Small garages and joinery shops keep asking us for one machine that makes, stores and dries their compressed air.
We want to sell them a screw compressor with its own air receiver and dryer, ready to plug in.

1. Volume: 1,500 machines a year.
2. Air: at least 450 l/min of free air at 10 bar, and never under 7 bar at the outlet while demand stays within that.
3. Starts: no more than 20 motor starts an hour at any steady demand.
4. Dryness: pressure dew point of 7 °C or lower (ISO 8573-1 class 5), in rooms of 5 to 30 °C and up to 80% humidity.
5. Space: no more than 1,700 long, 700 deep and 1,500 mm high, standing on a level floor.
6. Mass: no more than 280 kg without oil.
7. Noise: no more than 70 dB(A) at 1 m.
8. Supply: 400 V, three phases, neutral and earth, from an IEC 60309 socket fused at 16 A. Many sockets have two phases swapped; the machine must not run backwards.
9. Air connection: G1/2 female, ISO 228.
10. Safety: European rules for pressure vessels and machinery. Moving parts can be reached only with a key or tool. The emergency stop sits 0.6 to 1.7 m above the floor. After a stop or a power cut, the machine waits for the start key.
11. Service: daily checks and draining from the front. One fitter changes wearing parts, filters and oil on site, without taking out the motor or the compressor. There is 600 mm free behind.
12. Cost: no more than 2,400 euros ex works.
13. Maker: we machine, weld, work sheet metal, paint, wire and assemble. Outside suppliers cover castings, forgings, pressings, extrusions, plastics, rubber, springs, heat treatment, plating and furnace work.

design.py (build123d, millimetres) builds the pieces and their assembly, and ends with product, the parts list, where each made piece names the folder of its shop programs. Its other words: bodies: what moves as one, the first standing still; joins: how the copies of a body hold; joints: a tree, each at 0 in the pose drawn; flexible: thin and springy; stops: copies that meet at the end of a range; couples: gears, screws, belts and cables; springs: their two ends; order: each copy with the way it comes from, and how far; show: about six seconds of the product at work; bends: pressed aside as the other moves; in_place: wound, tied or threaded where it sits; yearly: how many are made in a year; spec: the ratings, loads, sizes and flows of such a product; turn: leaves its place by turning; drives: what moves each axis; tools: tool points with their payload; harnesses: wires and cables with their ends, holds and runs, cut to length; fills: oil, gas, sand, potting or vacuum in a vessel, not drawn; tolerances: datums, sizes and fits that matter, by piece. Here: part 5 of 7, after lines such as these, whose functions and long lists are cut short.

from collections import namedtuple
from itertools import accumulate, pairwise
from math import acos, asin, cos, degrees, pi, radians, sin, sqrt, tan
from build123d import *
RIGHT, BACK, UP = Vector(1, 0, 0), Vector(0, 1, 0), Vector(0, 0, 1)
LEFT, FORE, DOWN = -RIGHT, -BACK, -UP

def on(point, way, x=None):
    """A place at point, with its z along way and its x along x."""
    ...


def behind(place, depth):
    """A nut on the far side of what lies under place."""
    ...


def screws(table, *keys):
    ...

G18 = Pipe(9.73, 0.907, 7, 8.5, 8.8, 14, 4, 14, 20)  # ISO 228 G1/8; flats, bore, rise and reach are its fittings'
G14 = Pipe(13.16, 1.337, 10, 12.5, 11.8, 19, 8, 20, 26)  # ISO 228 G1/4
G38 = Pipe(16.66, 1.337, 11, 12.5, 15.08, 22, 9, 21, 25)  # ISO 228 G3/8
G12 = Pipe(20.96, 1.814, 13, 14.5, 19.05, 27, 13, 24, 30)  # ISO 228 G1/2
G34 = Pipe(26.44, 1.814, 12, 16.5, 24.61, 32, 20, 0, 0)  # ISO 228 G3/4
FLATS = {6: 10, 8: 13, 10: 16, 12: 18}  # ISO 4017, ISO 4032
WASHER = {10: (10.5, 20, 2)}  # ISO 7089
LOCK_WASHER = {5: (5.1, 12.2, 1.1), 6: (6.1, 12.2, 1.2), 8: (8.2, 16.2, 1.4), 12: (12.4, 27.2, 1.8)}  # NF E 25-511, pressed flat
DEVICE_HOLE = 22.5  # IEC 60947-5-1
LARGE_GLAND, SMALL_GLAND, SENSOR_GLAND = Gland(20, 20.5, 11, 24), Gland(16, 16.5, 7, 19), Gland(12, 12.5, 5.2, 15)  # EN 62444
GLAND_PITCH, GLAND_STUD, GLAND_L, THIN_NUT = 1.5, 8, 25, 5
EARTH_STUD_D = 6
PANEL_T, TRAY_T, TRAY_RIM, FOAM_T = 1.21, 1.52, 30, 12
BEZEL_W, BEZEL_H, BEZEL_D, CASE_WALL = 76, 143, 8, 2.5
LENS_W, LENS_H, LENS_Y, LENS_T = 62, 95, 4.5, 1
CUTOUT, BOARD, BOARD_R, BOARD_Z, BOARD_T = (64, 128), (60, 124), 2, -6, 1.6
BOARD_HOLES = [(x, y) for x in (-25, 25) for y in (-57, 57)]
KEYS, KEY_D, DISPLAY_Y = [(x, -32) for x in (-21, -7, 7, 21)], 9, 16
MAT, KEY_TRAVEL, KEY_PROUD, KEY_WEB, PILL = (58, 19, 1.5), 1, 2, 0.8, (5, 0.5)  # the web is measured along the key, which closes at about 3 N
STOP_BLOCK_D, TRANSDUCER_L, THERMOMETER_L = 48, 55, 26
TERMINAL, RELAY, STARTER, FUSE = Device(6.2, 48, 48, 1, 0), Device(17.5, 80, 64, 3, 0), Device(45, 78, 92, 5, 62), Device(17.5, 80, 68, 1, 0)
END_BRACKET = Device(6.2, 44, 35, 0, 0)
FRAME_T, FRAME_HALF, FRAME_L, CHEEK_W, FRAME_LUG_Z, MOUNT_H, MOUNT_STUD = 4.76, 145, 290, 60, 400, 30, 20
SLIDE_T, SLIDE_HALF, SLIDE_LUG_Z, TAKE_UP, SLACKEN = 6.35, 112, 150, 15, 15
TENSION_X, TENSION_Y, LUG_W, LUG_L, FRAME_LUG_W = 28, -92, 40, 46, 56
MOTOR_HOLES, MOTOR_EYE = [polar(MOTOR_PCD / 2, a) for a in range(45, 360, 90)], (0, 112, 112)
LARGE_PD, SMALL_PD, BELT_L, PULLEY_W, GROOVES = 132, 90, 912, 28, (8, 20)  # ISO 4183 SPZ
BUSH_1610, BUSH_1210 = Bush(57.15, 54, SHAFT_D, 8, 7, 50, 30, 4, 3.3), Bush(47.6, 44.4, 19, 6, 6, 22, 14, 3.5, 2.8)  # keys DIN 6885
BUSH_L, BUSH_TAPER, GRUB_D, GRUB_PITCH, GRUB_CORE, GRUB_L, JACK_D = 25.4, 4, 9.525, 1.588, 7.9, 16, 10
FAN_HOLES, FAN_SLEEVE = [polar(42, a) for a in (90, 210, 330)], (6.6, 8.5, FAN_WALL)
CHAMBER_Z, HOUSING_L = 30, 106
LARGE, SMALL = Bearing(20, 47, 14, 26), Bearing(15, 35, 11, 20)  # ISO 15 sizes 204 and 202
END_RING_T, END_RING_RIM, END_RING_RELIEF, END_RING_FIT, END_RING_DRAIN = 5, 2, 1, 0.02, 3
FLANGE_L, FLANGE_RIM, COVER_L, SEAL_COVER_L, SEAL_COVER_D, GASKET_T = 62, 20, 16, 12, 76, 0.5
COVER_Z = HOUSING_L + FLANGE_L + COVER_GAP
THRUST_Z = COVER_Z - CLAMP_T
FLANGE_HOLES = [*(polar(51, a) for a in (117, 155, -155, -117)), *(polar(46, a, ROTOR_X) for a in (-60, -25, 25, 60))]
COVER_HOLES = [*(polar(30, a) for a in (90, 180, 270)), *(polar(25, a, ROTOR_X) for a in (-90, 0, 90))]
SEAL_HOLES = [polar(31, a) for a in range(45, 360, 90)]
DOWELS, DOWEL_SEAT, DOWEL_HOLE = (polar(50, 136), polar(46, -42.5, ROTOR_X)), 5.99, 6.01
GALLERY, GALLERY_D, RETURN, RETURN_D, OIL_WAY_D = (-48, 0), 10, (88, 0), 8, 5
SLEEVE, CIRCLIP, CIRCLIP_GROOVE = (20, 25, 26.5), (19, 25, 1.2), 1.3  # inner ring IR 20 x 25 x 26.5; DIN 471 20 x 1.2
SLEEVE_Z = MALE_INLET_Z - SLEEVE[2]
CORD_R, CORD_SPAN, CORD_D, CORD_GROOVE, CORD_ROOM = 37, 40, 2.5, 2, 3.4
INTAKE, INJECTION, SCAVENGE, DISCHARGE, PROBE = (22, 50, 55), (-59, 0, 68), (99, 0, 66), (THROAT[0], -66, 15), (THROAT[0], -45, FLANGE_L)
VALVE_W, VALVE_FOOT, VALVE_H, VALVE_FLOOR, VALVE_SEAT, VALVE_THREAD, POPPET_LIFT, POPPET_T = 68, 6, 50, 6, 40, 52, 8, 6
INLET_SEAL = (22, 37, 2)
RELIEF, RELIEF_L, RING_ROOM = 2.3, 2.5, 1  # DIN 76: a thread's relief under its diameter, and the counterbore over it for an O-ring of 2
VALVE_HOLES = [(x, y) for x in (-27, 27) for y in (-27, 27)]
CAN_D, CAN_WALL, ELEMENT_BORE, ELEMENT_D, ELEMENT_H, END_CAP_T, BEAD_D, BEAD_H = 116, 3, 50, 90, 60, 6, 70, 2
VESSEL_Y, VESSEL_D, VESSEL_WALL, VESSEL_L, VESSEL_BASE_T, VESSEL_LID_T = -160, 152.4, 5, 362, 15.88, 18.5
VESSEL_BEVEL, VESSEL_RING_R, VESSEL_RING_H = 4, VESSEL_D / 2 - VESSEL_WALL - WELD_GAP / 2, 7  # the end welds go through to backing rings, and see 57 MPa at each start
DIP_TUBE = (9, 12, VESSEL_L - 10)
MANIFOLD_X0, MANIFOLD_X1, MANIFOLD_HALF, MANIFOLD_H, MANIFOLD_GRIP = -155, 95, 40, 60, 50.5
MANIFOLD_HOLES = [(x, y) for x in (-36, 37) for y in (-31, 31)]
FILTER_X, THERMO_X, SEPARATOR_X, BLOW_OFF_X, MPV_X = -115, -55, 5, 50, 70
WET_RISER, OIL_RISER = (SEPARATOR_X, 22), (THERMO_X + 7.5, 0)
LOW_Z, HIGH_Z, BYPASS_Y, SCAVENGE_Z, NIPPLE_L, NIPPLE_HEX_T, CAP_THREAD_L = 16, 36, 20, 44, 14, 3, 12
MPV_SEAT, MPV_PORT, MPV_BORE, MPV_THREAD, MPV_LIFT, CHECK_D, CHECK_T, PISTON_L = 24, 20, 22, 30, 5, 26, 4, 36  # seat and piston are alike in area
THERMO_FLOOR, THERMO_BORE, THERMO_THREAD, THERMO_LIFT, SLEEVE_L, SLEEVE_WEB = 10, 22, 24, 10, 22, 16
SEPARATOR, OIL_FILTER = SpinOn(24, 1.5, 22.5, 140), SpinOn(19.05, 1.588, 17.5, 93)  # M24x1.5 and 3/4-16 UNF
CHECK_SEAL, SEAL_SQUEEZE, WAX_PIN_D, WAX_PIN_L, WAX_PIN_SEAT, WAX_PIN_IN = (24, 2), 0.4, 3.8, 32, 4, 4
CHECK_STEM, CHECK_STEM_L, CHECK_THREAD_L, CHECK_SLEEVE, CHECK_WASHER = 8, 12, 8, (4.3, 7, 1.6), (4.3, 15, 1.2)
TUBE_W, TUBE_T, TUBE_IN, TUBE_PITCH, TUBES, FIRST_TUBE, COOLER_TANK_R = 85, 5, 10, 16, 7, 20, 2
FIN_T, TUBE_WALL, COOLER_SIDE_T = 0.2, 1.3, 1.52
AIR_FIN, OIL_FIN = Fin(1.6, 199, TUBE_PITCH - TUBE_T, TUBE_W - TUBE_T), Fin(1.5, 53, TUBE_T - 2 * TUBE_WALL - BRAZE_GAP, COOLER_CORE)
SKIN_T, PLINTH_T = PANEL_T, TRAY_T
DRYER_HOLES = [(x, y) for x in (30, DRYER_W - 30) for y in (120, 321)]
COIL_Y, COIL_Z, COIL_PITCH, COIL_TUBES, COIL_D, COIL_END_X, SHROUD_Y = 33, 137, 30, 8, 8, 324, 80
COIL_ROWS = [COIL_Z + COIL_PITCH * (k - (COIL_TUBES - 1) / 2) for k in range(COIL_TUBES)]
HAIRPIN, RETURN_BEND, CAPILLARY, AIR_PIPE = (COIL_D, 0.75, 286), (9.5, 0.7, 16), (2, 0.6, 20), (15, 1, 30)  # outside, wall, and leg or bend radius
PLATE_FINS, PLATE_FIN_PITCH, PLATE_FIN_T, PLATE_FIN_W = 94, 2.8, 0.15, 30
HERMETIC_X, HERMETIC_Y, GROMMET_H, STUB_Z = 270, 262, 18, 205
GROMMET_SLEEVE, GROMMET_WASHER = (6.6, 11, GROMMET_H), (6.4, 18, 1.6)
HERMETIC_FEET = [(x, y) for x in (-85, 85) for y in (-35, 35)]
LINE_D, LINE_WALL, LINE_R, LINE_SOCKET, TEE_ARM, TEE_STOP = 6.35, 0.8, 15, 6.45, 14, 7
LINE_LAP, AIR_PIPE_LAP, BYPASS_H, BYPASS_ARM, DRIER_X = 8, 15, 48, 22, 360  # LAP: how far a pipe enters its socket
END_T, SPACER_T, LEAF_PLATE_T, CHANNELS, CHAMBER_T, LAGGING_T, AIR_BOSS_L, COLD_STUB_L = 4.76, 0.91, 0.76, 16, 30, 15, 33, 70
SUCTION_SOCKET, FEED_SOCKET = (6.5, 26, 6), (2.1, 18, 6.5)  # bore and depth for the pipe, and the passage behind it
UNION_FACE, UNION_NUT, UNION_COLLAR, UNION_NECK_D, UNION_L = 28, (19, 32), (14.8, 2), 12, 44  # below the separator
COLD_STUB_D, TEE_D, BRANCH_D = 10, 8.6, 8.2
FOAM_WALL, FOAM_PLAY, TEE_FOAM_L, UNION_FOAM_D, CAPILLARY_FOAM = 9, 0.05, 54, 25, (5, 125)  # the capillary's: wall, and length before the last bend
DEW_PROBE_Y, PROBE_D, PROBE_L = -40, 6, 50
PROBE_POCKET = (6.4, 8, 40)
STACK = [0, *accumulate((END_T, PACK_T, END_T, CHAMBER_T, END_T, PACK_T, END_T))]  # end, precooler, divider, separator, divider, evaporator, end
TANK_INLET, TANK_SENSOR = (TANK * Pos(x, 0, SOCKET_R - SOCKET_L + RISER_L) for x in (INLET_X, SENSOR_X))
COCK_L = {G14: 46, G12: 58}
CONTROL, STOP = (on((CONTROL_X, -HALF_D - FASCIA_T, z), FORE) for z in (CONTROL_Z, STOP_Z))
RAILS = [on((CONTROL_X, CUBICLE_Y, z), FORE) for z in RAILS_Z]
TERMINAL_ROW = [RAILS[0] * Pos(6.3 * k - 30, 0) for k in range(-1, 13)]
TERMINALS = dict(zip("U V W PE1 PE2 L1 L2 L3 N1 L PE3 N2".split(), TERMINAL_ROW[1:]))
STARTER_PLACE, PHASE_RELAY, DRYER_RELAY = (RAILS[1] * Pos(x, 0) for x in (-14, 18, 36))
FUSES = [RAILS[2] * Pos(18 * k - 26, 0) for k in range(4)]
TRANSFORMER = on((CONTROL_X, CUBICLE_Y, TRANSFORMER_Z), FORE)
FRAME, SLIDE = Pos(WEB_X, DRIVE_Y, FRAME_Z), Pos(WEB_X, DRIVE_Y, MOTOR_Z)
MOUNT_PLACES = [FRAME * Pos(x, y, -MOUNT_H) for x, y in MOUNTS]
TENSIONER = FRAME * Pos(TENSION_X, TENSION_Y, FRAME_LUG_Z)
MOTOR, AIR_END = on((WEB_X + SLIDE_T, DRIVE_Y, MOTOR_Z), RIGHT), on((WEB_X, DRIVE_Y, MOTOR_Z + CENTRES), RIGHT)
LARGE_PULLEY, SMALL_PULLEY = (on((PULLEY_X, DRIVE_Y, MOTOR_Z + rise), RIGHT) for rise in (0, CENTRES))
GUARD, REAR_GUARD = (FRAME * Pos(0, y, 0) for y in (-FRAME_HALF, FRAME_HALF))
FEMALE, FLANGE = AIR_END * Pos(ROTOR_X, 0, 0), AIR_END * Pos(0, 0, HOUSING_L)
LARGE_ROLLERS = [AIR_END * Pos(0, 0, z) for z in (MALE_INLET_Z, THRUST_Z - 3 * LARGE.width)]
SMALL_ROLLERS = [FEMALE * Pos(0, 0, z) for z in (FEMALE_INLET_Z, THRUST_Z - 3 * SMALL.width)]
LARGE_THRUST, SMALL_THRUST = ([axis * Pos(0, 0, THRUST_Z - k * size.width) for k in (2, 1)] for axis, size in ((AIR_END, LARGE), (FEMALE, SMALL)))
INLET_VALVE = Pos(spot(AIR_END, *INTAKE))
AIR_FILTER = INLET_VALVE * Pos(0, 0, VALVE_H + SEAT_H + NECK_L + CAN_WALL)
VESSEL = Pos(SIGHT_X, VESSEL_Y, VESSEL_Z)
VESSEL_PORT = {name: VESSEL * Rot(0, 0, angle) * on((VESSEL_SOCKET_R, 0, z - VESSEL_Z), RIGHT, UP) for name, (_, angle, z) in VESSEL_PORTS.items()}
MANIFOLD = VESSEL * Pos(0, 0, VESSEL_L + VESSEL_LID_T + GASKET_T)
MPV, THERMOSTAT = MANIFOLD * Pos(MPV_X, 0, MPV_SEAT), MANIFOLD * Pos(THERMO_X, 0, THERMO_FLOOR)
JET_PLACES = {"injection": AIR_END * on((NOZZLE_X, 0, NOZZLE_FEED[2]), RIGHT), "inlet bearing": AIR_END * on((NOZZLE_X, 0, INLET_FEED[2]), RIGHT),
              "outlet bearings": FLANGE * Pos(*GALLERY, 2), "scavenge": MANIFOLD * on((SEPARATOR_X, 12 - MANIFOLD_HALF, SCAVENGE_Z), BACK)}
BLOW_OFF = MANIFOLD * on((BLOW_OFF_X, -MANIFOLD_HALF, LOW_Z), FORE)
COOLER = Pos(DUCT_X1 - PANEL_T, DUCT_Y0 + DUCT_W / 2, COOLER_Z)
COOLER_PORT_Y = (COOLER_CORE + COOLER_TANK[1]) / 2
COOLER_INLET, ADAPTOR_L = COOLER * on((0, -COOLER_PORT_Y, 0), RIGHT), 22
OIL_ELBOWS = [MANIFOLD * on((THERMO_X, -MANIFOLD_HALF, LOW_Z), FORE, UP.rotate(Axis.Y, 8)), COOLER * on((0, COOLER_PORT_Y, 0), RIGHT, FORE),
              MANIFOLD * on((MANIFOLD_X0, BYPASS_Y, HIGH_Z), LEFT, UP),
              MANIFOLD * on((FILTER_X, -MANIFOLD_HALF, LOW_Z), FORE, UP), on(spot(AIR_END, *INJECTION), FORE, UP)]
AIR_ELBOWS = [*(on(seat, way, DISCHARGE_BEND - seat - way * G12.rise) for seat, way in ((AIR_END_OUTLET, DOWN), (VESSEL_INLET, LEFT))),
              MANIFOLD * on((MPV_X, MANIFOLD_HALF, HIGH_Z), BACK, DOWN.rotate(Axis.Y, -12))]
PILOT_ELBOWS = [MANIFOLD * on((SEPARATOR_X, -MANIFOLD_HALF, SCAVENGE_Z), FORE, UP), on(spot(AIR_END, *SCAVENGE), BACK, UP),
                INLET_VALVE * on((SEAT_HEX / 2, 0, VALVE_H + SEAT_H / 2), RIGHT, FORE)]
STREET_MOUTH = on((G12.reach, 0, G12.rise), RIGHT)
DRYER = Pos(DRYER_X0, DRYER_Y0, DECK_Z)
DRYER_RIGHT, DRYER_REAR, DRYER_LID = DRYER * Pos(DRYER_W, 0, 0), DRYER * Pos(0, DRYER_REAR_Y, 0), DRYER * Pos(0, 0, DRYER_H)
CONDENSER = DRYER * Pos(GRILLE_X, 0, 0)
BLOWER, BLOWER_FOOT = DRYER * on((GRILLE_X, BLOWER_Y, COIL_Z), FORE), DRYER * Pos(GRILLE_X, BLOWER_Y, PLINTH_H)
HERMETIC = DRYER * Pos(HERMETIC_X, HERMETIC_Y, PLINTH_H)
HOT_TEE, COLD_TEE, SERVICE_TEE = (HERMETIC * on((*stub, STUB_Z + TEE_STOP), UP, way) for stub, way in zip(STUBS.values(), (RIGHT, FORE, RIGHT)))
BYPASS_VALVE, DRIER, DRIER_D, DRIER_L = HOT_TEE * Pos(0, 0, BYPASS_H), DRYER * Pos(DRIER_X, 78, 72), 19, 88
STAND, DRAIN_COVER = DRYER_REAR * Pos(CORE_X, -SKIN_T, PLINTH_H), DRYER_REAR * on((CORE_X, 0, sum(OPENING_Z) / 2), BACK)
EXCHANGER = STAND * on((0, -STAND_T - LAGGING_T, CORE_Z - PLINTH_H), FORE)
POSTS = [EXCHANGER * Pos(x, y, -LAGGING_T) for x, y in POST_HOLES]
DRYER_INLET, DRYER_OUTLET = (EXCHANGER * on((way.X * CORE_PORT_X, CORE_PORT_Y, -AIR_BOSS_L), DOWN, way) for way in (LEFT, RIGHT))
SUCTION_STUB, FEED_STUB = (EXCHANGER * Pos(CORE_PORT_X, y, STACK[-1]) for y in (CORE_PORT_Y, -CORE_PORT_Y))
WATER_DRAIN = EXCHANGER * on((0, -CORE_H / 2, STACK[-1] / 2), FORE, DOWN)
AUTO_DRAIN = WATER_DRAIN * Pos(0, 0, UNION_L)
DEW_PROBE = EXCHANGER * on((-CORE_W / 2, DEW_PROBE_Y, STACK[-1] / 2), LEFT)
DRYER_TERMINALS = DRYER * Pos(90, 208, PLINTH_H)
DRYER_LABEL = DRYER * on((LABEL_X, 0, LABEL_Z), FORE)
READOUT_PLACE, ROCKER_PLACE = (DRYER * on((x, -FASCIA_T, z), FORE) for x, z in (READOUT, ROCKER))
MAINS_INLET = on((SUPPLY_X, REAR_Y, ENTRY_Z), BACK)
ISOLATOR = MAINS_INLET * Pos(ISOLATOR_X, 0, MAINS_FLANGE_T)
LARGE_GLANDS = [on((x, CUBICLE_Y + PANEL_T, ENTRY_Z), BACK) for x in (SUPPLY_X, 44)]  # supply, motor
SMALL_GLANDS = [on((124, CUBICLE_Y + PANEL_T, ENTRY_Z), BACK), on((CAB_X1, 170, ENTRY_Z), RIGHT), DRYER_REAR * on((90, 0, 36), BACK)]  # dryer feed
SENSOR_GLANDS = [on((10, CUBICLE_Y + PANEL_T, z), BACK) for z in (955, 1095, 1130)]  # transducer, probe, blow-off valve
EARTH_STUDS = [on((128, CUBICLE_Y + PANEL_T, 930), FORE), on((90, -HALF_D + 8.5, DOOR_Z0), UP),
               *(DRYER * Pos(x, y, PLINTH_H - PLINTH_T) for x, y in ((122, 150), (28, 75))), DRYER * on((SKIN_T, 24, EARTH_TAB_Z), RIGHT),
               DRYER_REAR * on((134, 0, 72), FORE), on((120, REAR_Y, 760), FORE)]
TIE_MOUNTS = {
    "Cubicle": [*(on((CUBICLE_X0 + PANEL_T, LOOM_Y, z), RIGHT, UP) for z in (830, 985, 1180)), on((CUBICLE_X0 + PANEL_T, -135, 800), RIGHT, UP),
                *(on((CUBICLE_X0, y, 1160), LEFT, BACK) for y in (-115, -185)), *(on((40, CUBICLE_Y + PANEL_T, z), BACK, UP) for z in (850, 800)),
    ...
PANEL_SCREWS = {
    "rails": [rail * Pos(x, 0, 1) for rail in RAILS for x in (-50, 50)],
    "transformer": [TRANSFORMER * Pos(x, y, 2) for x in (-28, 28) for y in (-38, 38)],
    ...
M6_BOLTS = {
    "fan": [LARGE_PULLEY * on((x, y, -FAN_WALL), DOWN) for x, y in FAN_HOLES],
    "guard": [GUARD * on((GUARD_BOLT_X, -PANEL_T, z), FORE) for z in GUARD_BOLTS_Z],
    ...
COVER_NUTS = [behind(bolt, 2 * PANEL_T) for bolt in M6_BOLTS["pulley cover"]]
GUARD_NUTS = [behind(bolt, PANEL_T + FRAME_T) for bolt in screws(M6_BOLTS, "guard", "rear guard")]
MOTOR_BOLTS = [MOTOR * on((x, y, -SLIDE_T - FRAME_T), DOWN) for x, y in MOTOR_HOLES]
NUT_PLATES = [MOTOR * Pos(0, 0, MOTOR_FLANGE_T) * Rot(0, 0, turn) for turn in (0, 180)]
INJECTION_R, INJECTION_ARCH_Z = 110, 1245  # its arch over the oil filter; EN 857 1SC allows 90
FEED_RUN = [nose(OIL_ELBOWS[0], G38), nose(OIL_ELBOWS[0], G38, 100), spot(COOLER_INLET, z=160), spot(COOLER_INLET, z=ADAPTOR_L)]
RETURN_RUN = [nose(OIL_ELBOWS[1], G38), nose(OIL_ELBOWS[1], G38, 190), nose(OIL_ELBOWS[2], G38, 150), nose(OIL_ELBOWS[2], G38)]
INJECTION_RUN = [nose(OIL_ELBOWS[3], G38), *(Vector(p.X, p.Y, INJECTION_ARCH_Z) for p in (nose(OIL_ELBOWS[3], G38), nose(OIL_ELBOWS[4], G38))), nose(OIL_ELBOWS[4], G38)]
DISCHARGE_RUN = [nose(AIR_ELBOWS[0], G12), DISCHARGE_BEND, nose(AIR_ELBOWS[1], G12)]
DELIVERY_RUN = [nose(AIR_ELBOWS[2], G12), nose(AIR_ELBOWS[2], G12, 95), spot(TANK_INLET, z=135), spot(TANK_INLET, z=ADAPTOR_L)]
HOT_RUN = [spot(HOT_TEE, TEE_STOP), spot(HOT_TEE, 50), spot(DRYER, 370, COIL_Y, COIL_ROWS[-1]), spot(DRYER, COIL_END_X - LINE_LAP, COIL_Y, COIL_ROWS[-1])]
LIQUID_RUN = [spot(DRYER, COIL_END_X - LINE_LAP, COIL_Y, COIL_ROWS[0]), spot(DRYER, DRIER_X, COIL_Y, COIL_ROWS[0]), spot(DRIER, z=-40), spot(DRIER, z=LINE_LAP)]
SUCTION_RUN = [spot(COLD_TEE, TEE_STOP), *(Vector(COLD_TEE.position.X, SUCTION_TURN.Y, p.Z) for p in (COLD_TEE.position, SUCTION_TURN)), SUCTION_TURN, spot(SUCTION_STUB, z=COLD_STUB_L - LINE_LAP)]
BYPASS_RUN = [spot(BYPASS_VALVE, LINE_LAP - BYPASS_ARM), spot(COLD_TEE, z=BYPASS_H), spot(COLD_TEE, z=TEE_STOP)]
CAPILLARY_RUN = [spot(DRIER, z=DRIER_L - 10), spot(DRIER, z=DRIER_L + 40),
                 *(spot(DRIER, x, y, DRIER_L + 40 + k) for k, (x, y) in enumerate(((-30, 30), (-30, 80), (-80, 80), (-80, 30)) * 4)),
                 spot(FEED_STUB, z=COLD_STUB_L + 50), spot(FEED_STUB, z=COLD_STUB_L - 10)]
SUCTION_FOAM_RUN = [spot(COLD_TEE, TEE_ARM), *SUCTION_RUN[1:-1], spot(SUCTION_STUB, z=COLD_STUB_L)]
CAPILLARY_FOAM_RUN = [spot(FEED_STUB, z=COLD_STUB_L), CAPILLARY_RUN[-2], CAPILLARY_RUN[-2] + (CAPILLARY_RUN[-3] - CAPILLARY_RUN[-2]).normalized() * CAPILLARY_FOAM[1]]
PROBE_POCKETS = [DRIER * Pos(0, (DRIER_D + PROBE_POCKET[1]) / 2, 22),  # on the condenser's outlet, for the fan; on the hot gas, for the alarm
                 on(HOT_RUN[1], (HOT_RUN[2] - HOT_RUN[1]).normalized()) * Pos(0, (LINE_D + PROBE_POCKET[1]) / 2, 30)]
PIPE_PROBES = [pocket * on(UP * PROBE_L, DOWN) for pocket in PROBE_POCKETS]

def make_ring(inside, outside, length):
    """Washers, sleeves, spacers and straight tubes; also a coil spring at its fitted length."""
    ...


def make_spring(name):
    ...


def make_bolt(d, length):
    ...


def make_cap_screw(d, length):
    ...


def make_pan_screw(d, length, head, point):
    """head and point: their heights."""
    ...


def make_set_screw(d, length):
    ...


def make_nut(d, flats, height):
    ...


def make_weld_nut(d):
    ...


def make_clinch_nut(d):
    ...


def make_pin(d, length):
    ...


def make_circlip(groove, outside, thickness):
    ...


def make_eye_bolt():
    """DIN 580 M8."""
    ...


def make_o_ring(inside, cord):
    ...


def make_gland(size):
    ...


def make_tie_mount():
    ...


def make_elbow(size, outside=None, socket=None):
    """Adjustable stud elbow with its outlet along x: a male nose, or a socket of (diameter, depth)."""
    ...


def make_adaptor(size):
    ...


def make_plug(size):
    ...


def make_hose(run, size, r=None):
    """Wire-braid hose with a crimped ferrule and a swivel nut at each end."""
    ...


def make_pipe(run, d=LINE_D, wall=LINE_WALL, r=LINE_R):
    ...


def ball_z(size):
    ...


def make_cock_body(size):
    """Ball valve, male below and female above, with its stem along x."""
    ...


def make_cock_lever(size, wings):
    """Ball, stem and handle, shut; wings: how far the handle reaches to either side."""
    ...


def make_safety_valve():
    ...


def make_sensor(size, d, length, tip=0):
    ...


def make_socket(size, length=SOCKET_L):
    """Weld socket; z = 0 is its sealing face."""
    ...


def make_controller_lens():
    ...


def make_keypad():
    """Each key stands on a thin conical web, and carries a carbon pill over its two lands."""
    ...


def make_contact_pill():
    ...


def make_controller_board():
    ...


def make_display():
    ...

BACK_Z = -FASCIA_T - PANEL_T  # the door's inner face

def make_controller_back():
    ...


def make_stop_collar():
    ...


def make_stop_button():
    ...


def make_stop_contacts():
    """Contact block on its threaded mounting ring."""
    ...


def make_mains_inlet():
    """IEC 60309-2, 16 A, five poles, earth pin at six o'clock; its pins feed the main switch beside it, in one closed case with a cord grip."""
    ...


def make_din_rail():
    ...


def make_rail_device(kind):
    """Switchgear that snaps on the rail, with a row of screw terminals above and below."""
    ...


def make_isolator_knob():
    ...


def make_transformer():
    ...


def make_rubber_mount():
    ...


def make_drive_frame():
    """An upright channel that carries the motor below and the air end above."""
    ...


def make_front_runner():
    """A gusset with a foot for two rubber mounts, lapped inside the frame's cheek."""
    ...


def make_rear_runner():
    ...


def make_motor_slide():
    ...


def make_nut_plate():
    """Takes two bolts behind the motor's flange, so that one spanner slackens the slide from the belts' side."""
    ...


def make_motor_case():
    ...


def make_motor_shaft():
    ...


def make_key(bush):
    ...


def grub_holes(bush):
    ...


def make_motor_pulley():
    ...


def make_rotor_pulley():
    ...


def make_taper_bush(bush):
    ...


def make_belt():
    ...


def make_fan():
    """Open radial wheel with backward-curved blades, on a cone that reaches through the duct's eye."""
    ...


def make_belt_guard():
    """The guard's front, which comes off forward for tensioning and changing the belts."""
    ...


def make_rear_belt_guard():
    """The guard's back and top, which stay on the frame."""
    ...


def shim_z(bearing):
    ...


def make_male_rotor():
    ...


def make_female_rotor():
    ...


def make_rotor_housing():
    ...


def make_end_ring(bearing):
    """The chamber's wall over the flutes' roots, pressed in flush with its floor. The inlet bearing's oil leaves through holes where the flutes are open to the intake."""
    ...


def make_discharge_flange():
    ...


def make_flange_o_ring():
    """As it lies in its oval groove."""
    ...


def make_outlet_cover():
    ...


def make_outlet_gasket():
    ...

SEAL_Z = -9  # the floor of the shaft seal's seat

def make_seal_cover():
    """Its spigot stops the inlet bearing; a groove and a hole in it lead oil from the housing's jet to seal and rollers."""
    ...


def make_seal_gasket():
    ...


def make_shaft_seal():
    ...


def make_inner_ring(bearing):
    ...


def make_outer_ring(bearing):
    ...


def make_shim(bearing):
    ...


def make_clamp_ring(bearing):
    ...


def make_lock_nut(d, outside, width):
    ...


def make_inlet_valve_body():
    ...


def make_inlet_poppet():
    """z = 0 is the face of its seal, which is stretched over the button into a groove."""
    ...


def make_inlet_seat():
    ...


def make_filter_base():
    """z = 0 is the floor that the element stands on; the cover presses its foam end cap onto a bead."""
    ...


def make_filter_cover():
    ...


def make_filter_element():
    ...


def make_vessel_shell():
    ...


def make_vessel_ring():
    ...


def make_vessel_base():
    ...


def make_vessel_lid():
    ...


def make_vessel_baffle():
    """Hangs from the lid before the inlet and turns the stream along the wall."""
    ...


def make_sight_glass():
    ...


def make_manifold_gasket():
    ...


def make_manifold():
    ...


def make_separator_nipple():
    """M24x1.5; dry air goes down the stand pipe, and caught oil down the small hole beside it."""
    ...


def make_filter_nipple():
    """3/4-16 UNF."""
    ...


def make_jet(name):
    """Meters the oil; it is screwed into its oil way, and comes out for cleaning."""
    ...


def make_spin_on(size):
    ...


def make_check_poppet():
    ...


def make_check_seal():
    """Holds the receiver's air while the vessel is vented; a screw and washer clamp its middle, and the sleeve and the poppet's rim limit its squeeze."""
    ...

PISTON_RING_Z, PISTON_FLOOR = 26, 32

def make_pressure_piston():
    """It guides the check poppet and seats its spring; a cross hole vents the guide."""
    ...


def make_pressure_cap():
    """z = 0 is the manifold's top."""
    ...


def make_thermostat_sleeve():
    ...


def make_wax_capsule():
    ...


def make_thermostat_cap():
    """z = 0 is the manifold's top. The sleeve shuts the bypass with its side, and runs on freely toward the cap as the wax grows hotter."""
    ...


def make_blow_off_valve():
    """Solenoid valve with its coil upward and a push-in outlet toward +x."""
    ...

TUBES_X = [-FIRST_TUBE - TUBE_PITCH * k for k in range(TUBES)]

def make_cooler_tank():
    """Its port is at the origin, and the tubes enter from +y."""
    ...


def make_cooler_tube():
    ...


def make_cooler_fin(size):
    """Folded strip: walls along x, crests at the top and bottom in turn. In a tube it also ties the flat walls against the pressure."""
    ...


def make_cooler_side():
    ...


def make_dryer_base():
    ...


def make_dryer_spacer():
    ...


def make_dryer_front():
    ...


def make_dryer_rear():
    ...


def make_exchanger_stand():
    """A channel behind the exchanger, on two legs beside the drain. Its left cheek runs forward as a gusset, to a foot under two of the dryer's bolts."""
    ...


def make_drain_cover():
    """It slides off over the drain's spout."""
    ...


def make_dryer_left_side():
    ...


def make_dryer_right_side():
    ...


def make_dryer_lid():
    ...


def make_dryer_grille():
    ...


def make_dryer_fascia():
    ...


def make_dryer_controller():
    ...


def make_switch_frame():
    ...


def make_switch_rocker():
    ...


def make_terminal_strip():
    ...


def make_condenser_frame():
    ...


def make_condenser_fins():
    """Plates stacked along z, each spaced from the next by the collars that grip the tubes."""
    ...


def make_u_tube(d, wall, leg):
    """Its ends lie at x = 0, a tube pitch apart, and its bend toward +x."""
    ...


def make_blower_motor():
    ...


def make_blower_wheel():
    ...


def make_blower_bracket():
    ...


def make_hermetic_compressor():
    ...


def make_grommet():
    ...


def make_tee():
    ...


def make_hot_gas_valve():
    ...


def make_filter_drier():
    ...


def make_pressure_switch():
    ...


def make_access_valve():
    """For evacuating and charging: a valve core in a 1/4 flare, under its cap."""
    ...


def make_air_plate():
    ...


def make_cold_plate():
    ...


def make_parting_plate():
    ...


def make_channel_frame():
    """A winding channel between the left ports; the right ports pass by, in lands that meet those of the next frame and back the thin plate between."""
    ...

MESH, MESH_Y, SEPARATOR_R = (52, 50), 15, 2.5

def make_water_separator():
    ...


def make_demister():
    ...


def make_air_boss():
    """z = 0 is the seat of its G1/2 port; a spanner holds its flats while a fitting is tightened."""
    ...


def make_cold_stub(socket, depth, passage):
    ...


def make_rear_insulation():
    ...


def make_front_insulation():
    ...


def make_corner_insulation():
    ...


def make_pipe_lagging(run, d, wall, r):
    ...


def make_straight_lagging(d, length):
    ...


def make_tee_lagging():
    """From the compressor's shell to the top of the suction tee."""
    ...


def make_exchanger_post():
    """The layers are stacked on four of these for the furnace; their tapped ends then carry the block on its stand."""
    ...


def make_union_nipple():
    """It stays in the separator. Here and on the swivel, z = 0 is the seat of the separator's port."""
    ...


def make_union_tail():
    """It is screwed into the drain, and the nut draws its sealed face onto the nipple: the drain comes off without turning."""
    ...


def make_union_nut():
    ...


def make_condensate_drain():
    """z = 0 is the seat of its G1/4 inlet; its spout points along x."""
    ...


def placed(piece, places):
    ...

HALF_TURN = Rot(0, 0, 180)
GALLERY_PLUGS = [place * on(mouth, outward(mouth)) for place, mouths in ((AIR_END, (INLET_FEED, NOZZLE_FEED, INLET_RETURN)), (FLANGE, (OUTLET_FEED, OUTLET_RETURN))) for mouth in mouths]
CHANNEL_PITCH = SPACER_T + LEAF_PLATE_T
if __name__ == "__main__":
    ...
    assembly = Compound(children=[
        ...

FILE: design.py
        CONTROL * Pos(0, 0, BEZEL_D - LENS_T) * make_controller_lens(),  # Controller lens-1
        CONTROL * Pos(0, KEYS[0][1], BOARD_Z) * make_keypad(),  # Keypad-1
        *placed(make_contact_pill(), [CONTROL * Pos(x, y, BOARD_Z + KEY_TRAVEL) for x, y in KEYS]),  # Contact pill
        CONTROL * Pos(0, 0, BOARD_Z - BOARD_T) * make_controller_board(),  # Controller board-1
        CONTROL * Pos(0, DISPLAY_Y, BOARD_Z) * make_display(),  # Display-1
        CONTROL * Pos(0, 0, BACK_Z) * make_controller_back(),  # Controller back-1
        *placed(make_pan_screw(2.9, 13, 2.4, 2.3), [behind(CONTROL * Pos(x, y), BOARD_T + CASE_WALL - BOARD_Z) for x, y in BOARD_HOLES]),  # Controller screw
        STOP * make_ring(DEVICE_HOLE, 72, 1),  # Stop legend disc-1
        STOP * Pos(0, 0, 1) * make_stop_collar(),  # Stop collar-1
        STOP * Pos(0, 0, 1) * make_stop_button(),  # Stop button-1
        STOP * Pos(0, 0, BACK_Z) * make_stop_contacts(),  # Stop contact block-1
        *placed(make_din_rail(), RAILS),  # DIN rail
        *placed(make_rail_device(TERMINAL), [place for name, place in TERMINALS.items() if "PE" not in name]),  # Terminal
        *placed(make_rail_device(TERMINAL), [place for name, place in TERMINALS.items() if "PE" in name]),  # Earth terminal
        *placed(make_rail_device(END_BRACKET), [TERMINAL_ROW[0], TERMINAL_ROW[-1]]),  # End bracket
        PHASE_RELAY * make_rail_device(RELAY),  # Phase relay-1
        DRYER_RELAY * make_rail_device(RELAY),  # Dryer contactor-1
        STARTER_PLACE * make_rail_device(STARTER),  # Motor starter-1
        *placed(make_rail_device(FUSE), FUSES),  # Fuse holder
        TRANSFORMER * make_transformer(),  # Transformer-1
        MAINS_INLET * make_mains_inlet(),  # Mains inlet-1
        ISOLATOR * make_isolator_knob(),  # Isolator knob-1
        *placed(make_gland(LARGE_GLAND), LARGE_GLANDS),  # Large gland
        *placed(make_nut(LARGE_GLAND.d, LARGE_GLAND.flats, THIN_NUT), [behind(gland, PANEL_T) for gland in LARGE_GLANDS]),  # Large gland nut
        *placed(make_gland(SMALL_GLAND), SMALL_GLANDS),  # Small gland
        *placed(make_nut(SMALL_GLAND.d, SMALL_GLAND.flats, THIN_NUT), [behind(gland, PANEL_T) for gland in SMALL_GLANDS]),  # Small gland nut
        *placed(make_gland(SENSOR_GLAND), SENSOR_GLANDS),  # Sensor gland
        *placed(make_nut(SENSOR_GLAND.d, SENSOR_GLAND.flats, THIN_NUT), [behind(gland, PANEL_T) for gland in SENSOR_GLANDS]),  # Sensor gland nut
        *placed(make_tie_mount(), screws(TIE_MOUNTS)),  # Tie mount
        *placed(make_pin(EARTH_STUD_D, 16), EARTH_STUDS),  # Earth stud
        *placed(make_ring(6.4, 11, 0.7), [stud * Pos(0, 0, 2.5) for stud in EARTH_STUDS]),  # Earth lock washer
        *placed(make_nut(6, 10, 5.2), [stud * Pos(0, 0, 3.2) for stud in EARTH_STUDS]),  # Earth nut

        *placed(make_rubber_mount(), MOUNT_PLACES),  # Rubber mount
        FRAME * make_drive_frame(),  # Drive frame-1
        FRAME * make_front_runner(),  # Front runner-1
        FRAME * make_rear_runner(),  # Rear runner-1
        *placed(make_weld_nut(6), GUARD_NUTS),  # Guard nut
        SLIDE * make_motor_slide(),  # Motor slide-1
        SLIDE * Pos(TENSION_X, TENSION_Y, SLIDE_LUG_Z) * make_weld_nut(10),  # Slide nut-1
        MOTOR * make_motor_case(),  # Motor case-1
        MOTOR * make_motor_shaft(),  # Motor shaft-1
        MOTOR * on(MOTOR_EYE, BACK) * make_eye_bolt(),  # Eye bolt-1
        *placed(make_ring(*LOCK_WASHER[12]), MOTOR_BOLTS),  # Motor washer
        *placed(make_bolt(12, 40), [bolt * Pos(0, 0, LOCK_WASHER[12][2]) for bolt in MOTOR_BOLTS]),  # Motor bolt
        *placed(make_nut_plate(), NUT_PLATES),  # Motor nut plate
        TENSIONER * make_ring(*WASHER[10]),  # Tension washer-1
        TENSIONER * Pos(0, 0, WASHER[10][2]) * make_bolt(10, 120),  # Tension bolt-1
        *placed(make_nut(10, FLATS[10], THIN_NUT), [behind(TENSIONER, FRAME_T + THIN_NUT * k) for k in range(2)]),  # Tension nut
        LARGE_PULLEY * Pos(0, BUSH_1610.bore / 2 - BUSH_1610.in_shaft, BUSH_1610.key_z) * make_key(BUSH_1610),  # Motor key-1
        LARGE_PULLEY * make_taper_bush(BUSH_1610),  # Motor taper bush-1
        LARGE_PULLEY * make_motor_pulley(),  # Motor pulley-1
        SMALL_PULLEY * Pos(0, BUSH_1210.bore / 2 - BUSH_1210.in_shaft, BUSH_1210.key_z) * make_key(BUSH_1210),  # Rotor key-1
        SMALL_PULLEY * make_taper_bush(BUSH_1210),  # Rotor taper bush-1
        SMALL_PULLEY * make_rotor_pulley(),  # Rotor pulley-1
        *placed(make_set_screw(GRUB_D, GRUB_L), [hub * Pos(0, 0, 2) * on(p, DOWN) for hub, bush in ((LARGE_PULLEY, BUSH_1610), (SMALL_PULLEY, BUSH_1210)) for p in grub_holes(bush)]),  # Bush screw
        *placed(make_belt(), [LARGE_PULLEY * Pos(0, 0, z) for z in GROOVES]),  # Belt
        LARGE_PULLEY * make_fan(),  # Cooling fan-1
        *placed(make_ring(*FAN_SLEEVE), [behind(bolt, 0) for bolt in M6_BOLTS["fan"]]),  # Fan sleeve
        GUARD * make_belt_guard(),  # Belt guard-1
        REAR_GUARD * make_rear_belt_guard(),  # Rear belt guard-1

        AIR_END * make_rotor_housing(),  # Rotor housing-1
        AIR_END * make_male_rotor(),  # Male rotor-1
        FEMALE * make_female_rotor(),  # Female rotor-1
        FLANGE * make_discharge_flange(),  # Discharge flange-1
        FLANGE * Pos(0, 0, CORD_GROOVE / 2) * make_flange_o_ring(),  # Flange O-ring-1
        *placed(make_o_ring(12, 1.5), [FLANGE * Pos(x, y, 0.6) for x, y in (GALLERY, RETURN)]),  # Gallery O-ring
        JET_PLACES["injection"] * make_jet("injection"),  # Injection nozzle-1
        *placed(make_jet("bearing"), [JET_PLACES["outlet bearings"], JET_PLACES["inlet bearing"]]),  # Bearing jet
        *placed(make_pin(6, 16), [FLANGE * Pos(x, y, -8) for x, y in DOWELS]),  # Dowel
        *placed(make_cap_screw(8, 35), [FLANGE * Pos(x, y, FLANGE_RIM) for x, y in FLANGE_HOLES]),  # Flange screw
        *placed(make_inner_ring(LARGE), LARGE_ROLLERS),  # Male roller inner ring
        *placed(make_outer_ring(LARGE), LARGE_ROLLERS),  # Male roller outer ring
        *placed(make_inner_ring(SMALL), SMALL_ROLLERS),  # Female roller inner ring
        *placed(make_outer_ring(SMALL), SMALL_ROLLERS),  # Female roller outer ring
        AIR_END * Pos(0, 0, CHAMBER_Z - END_RING_T) * make_end_ring(LARGE),  # Male end ring-1
        FEMALE * Pos(0, 0, CHAMBER_Z - END_RING_T) * make_end_ring(SMALL),  # Female end ring-1
        AIR_END * Pos(0, 0, shim_z(LARGE)) * make_shim(LARGE),  # Male shim-1
        FEMALE * Pos(0, 0, shim_z(SMALL)) * make_shim(SMALL),  # Female shim-1
        *placed(make_inner_ring(LARGE), LARGE_THRUST),  # Male thrust inner ring
        *placed(make_outer_ring(LARGE), LARGE_THRUST),  # Male thrust outer ring
        *placed(make_inner_ring(SMALL), SMALL_THRUST),  # Female thrust inner ring
        *placed(make_outer_ring(SMALL), SMALL_THRUST),  # Female thrust outer ring
        AIR_END * Pos(0, 0, THRUST_Z) * make_clamp_ring(LARGE),  # Male clamp ring-1
        FEMALE * Pos(0, 0, THRUST_Z) * make_clamp_ring(SMALL),  # Female clamp ring-1
        AIR_END * Pos(0, 0, THRUST_Z) * make_lock_nut(20, 32, 6),  # Male lock nut-1
        FEMALE * Pos(0, 0, THRUST_Z) * make_lock_nut(15, 25, 5),  # Female lock nut-1
        FLANGE * Pos(0, 0, FLANGE_L) * make_outlet_gasket(),  # Outlet gasket-1
        AIR_END * Pos(0, 0, COVER_Z) * make_outlet_cover(),  # Outlet cover-1
        *placed(make_cap_screw(6, 25), [AIR_END * Pos(x, y, COVER_Z + COVER_L) for x, y in COVER_HOLES]),  # Cover screw
        AIR_END * Pos(0, 0, SLEEVE_Z) * make_ring(*SLEEVE),  # Shaft sleeve-1
        AIR_END * on(UP * SLEEVE_Z, DOWN) * make_circlip(*CIRCLIP),  # Circlip-1
        AIR_END * Pos(0, 0, SEAL_Z) * make_shaft_seal(),  # Shaft seal-1
        AIR_END * make_seal_gasket(),  # Seal gasket-1
        AIR_END * make_seal_cover(),  # Seal cover-1
        *placed(make_cap_screw(5, 20), [behind(AIR_END * Pos(x, y), SEAL_COVER_L + GASKET_T) for x, y in SEAL_HOLES]),  # Seal cover screw
        *placed(make_set_screw(8, 8), GALLERY_PLUGS),  # Gallery plug

        FLANGE * Pos(PROBE) * make_sensor(G18, 10, THERMOMETER_L, 38),  # Temperature probe-1
        INLET_VALVE * Pos(0, 0, 0.8) * make_o_ring(46, 2),  # Inlet O-ring-1
        INLET_VALVE * make_inlet_valve_body(),  # Inlet valve body-1
        *placed(make_cap_screw(6, 16), [INLET_VALVE * Pos(x, y, VALVE_FOOT) for x, y in VALVE_HOLES]),  # Inlet valve screw
        INLET_VALVE * Pos(0, 0, VALVE_FLOOR) * make_spring("inlet"),  # Inlet spring-1
        INLET_VALVE * Pos(0, 0, VALVE_SEAT) * make_inlet_poppet(),  # Inlet poppet-1
        INLET_VALVE * Pos(0, 0, VALVE_SEAT - INLET_SEAL[2]) * make_ring(*INLET_SEAL),  # Inlet seal-1
        INLET_VALVE * Pos(0, 0, VALVE_H) * Rot(0, 0, -90) * make_inlet_seat(),  # Inlet valve seat-1
        INLET_VALVE * Pos(0, 0, VALVE_H - RELIEF_L / 2) * make_o_ring(49, 2),  # Seat O-ring-1
        AIR_FILTER * make_filter_base(),  # Air filter base-1
        AIR_FILTER * make_filter_element(),  # Air filter element-1
        AIR_FILTER * make_ring(ELEMENT_BORE, ELEMENT_D, END_CAP_T),  # Air filter end cap-1
        AIR_FILTER * make_filter_cover(),  # Air filter cover-1

        VESSEL * make_vessel_base(),  # Vessel base-1
        VESSEL * make_vessel_shell(),  # Vessel shell-1
        *placed(make_vessel_ring(), [VESSEL * Pos(0, 0, z) for z in (0, VESSEL_L - VESSEL_RING_H)]),  # Vessel backing ring
        VESSEL * Pos(0, 0, VESSEL_L) * make_vessel_lid(),  # Vessel lid-1
        VESSEL * Pos(0, 0, VESSEL_L) * make_vessel_baffle(),  # Vessel baffle-1
        VESSEL * Pos(*OIL_RISER, 18) * make_ring(*DIP_TUBE),  # Dip tube-1
        VESSEL_PORT["sight"] * make_socket(G34),  # Sight socket-1
        VESSEL_PORT["sight"] * make_sight_glass(),  # Sight glass-1
        VESSEL_PORT["filler"] * STREET_MOUTH * make_plug(G12),  # Filler plug-1
        VESSEL_PORT["drain"] * Pos(0, 0, COCK_L[G14]) * make_plug(G14),  # Drain plug-1
        MANIFOLD * Pos(0, 0, -GASKET_T) * make_manifold_gasket(),  # Manifold gasket-1
        MANIFOLD * make_manifold(),  # Manifold-1
        *placed(make_cap_screw(8, 60), [MANIFOLD * Pos(x, y, MANIFOLD_GRIP) for x, y in MANIFOLD_HOLES]),  # Manifold screw
        *placed(make_plug(G14), [MANIFOLD * on((MANIFOLD_X1, 0, LOW_Z - 2), RIGHT), MANIFOLD * on((THERMO_X, MANIFOLD_HALF, HIGH_Z), BACK)]),  # Manifold plug
        MANIFOLD * on((SEPARATOR_X, MANIFOLD_HALF, HIGH_Z), BACK) * make_safety_valve(),  # Vessel safety valve-1
        JET_PLACES["scavenge"] * make_jet("scavenge"),  # Scavenge jet-1
        MANIFOLD * Pos(SEPARATOR_X, 0, MANIFOLD_H) * make_separator_nipple(),  # Separator nipple-1
        MANIFOLD * Pos(SEPARATOR_X, 0, MANIFOLD_H) * make_spin_on(SEPARATOR),  # Oil separator-1
        MANIFOLD * Pos(FILTER_X, 0, MANIFOLD_H) * make_filter_nipple(),  # Filter nipple-1
        MANIFOLD * Pos(FILTER_X, 0, MANIFOLD_H) * make_spin_on(OIL_FILTER),  # Oil filter-1
        MPV * make_check_poppet(),  # Check poppet-1
        MPV * Pos(0, 0, -SEAL_SQUEEZE) * make_check_seal(),  # Check seal-1
        MPV * make_ring(*CHECK_SLEEVE),  # Check seal sleeve-1
        behind(MPV, 0) * make_ring(*CHECK_WASHER),  # Check seal washer-1
        behind(MPV, CHECK_WASHER[2]) * make_cap_screw(4, 8),  # Check seal screw-1
        MPV * Pos(0, 0, CHECK_T + CHECK_STEM_L) * make_spring("check"),  # Check spring-1
        MPV * Pos(0, 0, CHECK_T) * make_pressure_piston(),  # Pressure valve piston-1
        MPV * Pos(0, 0, CHECK_T + PISTON_RING_Z) * make_o_ring(18.5, 2),  # Piston O-ring-1
        MPV * Pos(0, 0, CHECK_T + PISTON_FLOOR) * make_spring("pressure"),  # Pressure valve spring-1
        MANIFOLD * Pos(MPV_X, 0, MANIFOLD_H) * make_pressure_cap(),  # Pressure valve cap-1
        MANIFOLD * Pos(MPV_X, 0, MANIFOLD_H - RELIEF_L / 2) * make_o_ring(27, 2),  # Pressure cap O-ring-1
        THERMOSTAT * make_thermostat_sleeve(),  # Thermostat sleeve-1
        THERMOSTAT * make_wax_capsule(),  # Wax capsule-1
        THERMOSTAT * Pos(0, 0, -WAX_PIN_IN) * make_pin(WAX_PIN_D, WAX_PIN_L),  # Wax capsule pin-1
        THERMOSTAT * Pos(0, 0, SLEEVE_WEB) * make_spring("thermostat"),  # Thermostat spring-1
        MANIFOLD * Pos(THERMO_X, 0, MANIFOLD_H) * make_thermostat_cap(),  # Thermostat cap-1
        MANIFOLD * Pos(THERMO_X, 0, MANIFOLD_H - RELIEF_L / 2) * make_o_ring(21, 2),  # Thermostat O-ring-1
        BLOW_OFF * make_blow_off_valve(),  # Blow-off valve-1
        TANK_SENSOR * make_sensor(G14, 22, TRANSDUCER_L),  # Pressure transducer-1
        *placed(make_elbow(G18, 12, (6, 14)), PILOT_ELBOWS),  # Pilot elbow
        *placed(make_elbow(G38), OIL_ELBOWS),  # Oil elbow
        *placed(make_elbow(G12), AIR_ELBOWS),  # Air elbow
        COOLER_INLET * make_adaptor(G38),  # Oil adaptor-1
        TANK_INLET * make_adaptor(G12),  # Air adaptor-1
        Pos(FEED_RUN[0]) * make_hose(FEED_RUN, G38),  # Cooler feed hose-1
        Pos(RETURN_RUN[0]) * make_hose(RETURN_RUN, G38),  # Cooler return hose-1
        Pos(INJECTION_RUN[0]) * make_hose(INJECTION_RUN, G38, INJECTION_R),  # Injection hose-1
        Pos(DISCHARGE_RUN[0]) * make_hose(DISCHARGE_RUN, G12),  # Discharge hose-1
        Pos(DELIVERY_RUN[0]) * make_hose(DELIVERY_RUN, G12),  # Delivery hose-1
        *placed(make_cooler_tank(), [COOLER * Rot(turn, 0, 0) * Pos(0, -COOLER_PORT_Y) for turn in (0, 180)]),  # Cooler tank
        *placed(make_cooler_tube(), [COOLER * Pos(x, 0) for x in TUBES_X]),  # Cooler tube
        *placed(make_cooler_fin(AIR_FIN), [COOLER * on((TUBE_T / 2 - FIRST_TUBE - TUBE_PITCH * k, (1 - AIR_FIN.walls) * AIR_FIN.pitch / 2, -AIR_FIN.length / 2), RIGHT) for k in range(TUBES + 1)]),  # Cooler fin
        *placed(make_cooler_fin(OIL_FIN), [COOLER * on((x - OIL_FIN.height / 2, -OIL_FIN.length / 2, (OIL_FIN.walls - 1) * OIL_FIN.pitch / 2), RIGHT, DOWN) for x in TUBES_X]),  # Oil fin
        *placed(make_cooler_side(), [COOLER * Pos(x + side * (TUBE_PITCH - (TUBE_T - COOLER_SIDE_T) / 2), 0) for x, side in ((TUBES_X[0], 1), (TUBES_X[-1], -1))]),  # Cooler side

        DRYER * make_dryer_base(),  # Dryer base-1
        *placed(make_dryer_spacer(), [DRYER * Pos(x, y) for x, y in DRYER_HOLES]),  # Dryer spacer
        DRYER * make_dryer_front(),  # Dryer front-1
        DRYER_REAR * make_dryer_rear(),  # Dryer rear-1
        STAND * make_exchanger_stand(),  # Exchanger stand-1
        DRAIN_COVER * make_drain_cover(),  # Drain cover-1
        DRYER * make_dryer_left_side(),  # Dryer left side-1
        DRYER_RIGHT * make_dryer_right_side(),  # Dryer right side-1
        DRYER_LID * make_dryer_lid(),  # Dryer lid-1
        CONDENSER * make_dryer_grille(),  # Dryer grille-1
        DRYER_LABEL * make_dryer_fascia(),  # Dryer fascia-1
        READOUT_PLACE * make_dryer_controller(),  # Dryer controller-1
        ROCKER_PLACE * make_switch_frame(),  # Dryer switch-1
        ROCKER_PLACE * make_switch_rocker(),  # Dryer rocker-1
        DRYER_TERMINALS * make_terminal_strip(),  # Terminal strip-1
        CONDENSER * make_condenser_frame(),  # Condenser frame-1
        CONDENSER * on(((1 - PLATE_FINS) * PLATE_FIN_PITCH / 2, COIL_Y, COIL_Z), RIGHT) * make_condenser_fins(),  # Condenser fins-1
        *placed(make_u_tube(*HAIRPIN), [DRYER * on((COIL_END_X, COIL_Y, z + COIL_PITCH / 2), FORE, LEFT) for z in COIL_ROWS[::2]]),  # Hairpin tube
        *placed(make_u_tube(*RETURN_BEND), [DRYER * on((COIL_END_X - LINE_LAP, COIL_Y, z + COIL_PITCH / 2), FORE) for z in COIL_ROWS[1:-1:2]]),  # Return bend
        BLOWER_FOOT * make_blower_bracket(),  # Fan bracket-1
        BLOWER * make_blower_motor(),  # Condenser fan motor-1
        BLOWER * make_blower_wheel(),  # Condenser fan-1
        HERMETIC * make_hermetic_compressor(),  # Refrigerant compressor-1
        *placed(make_grommet(), [HERMETIC * Pos(x, y) for x, y in HERMETIC_FEET]),  # Compressor grommet
        *placed(make_ring(*GROMMET_SLEEVE), [HERMETIC * Pos(x, y) for x, y in HERMETIC_FEET]),  # Grommet sleeve
        *placed(make_ring(*GROMMET_WASHER), [HERMETIC * Pos(x, y, GROMMET_H) for x, y in HERMETIC_FEET]),  # Compressor washer
        *placed(make_bolt(6, 25), [HERMETIC * Pos(x, y, GROMMET_H + GROMMET_WASHER[2]) for x, y in HERMETIC_FEET]),  # Compressor bolt
        *placed(make_clinch_nut(6), [behind(HERMETIC * Pos(x, y), PLINTH_T) for x, y in HERMETIC_FEET] + COVER_NUTS),  # Clinch nut
        *placed(make_tee(), [HOT_TEE, COLD_TEE, SERVICE_TEE]),  # Tee
        BYPASS_VALVE * make_hot_gas_valve(),  # Hot-gas valve-1
        DRIER * make_filter_drier(),  # Filter-drier-1
        SERVICE_TEE * Pos(0, 0, TEE_STOP) * make_pressure_switch(),  # Low-pressure switch-1
        SERVICE_TEE * on(RIGHT * TEE_STOP, RIGHT) * make_access_valve(),  # Access valve-1
        *placed(make_ring(*PROBE_POCKET), PROBE_POCKETS),  # Probe pocket
        *placed(make_pin(PROBE_D, PROBE_L), PIPE_PROBES),  # Pipe probe
        Pos(HOT_RUN[0]) * make_pipe(HOT_RUN),  # Hot-gas pipe-1
        Pos(LIQUID_RUN[0]) * make_pipe(LIQUID_RUN),  # Liquid pipe-1
        Pos(SUCTION_RUN[0]) * make_pipe(SUCTION_RUN),  # Suction pipe-1
        Pos(BYPASS_RUN[0]) * make_pipe(BYPASS_RUN),  # Bypass pipe-1
        Pos(CAPILLARY_RUN[0]) * make_pipe(CAPILLARY_RUN, *CAPILLARY),  # Capillary-1
        *placed(make_air_plate(), [EXCHANGER, EXCHANGER * Pos(0, 0, STACK[2]) * HALF_TURN]),  # Precooler end plate
        *placed(make_cold_plate(), [EXCHANGER * Pos(0, 0, STACK[4]) * HALF_TURN, EXCHANGER * Pos(0, 0, STACK[6])]),  # Evaporator end plate
        *placed(make_channel_frame(), [EXCHANGER * Pos(0, 0, z + k * CHANNEL_PITCH) * Rot(0, 0, 180 * k) for z in (STACK[1], STACK[5]) for k in range(CHANNELS)]),  # Channel frame
        *placed(make_parting_plate(), [EXCHANGER * Pos(0, 0, z + k * CHANNEL_PITCH + SPACER_T) for z in (STACK[1], STACK[5]) for k in range(CHANNELS - 1)]),  # Parting plate
        EXCHANGER * Pos(0, 0, STACK[3]) * make_water_separator(),  # Water separator-1
        EXCHANGER * Pos(0, MESH_Y, STACK[3]) * make_demister(),  # Demister-1
        *placed(make_air_boss(), [DRYER_INLET, DRYER_OUTLET]),  # Air boss
        SUCTION_STUB * make_cold_stub(*SUCTION_SOCKET),  # Suction stub-1
        FEED_STUB * make_cold_stub(*FEED_SOCKET),  # Capillary stub-1
        EXCHANGER * make_rear_insulation(),  # Rear insulation-1
        EXCHANGER * Pos(0, 0, STACK[-1]) * Rot(0, 180, 0) * make_front_insulation(),  # Front insulation-1
        EXCHANGER * Pos(0, 0, STACK[-1]) * Rot(0, 180, 0) * make_corner_insulation(),  # Corner insulation-1
        *placed(make_straight_lagging(COLD_STUB_D, COLD_STUB_L - LAGGING_T), [stub * Pos(0, 0, LAGGING_T) for stub in (SUCTION_STUB, FEED_STUB)]),  # Stub lagging
        Pos(SUCTION_FOAM_RUN[0]) * make_pipe_lagging(SUCTION_FOAM_RUN, LINE_D, FOAM_WALL, LINE_R),  # Suction lagging-1
        Pos(CAPILLARY_FOAM_RUN[0]) * make_pipe_lagging(CAPILLARY_FOAM_RUN, CAPILLARY[0], CAPILLARY_FOAM[0], CAPILLARY[2]),  # Capillary lagging-1
        COLD_TEE * make_tee_lagging(),  # Tee lagging-1
        WATER_DRAIN * Pos(0, 0, LAGGING_T) * make_straight_lagging(UNION_FOAM_D, UNION_L - LAGGING_T),  # Union lagging-1
        DEW_PROBE * make_sensor(G18, 14, THERMOMETER_L, 16),  # Dew-point probe-1
        *placed(make_exchanger_post(), POSTS),  # Exchanger post
        WATER_DRAIN * make_union_nipple(),  # Union nipple-1
        WATER_DRAIN * make_union_nut(),  # Union nut-1
        WATER_DRAIN * make_union_tail(),  # Union tail-1
        AUTO_DRAIN * make_condensate_drain(),  # Condensate drain-1
        DRYER_OUTLET * make_cock_body(G12),  # Outlet valve-1
        DRYER_OUTLET * Pos(0, 0, ball_z(G12)) * make_cock_lever(G12, (-9, 85)),  # Outlet lever-1

        *placed(make_pan_screw(5, 10, 3.7, 0.8), screws(PANEL_SCREWS)),  # Panel screw
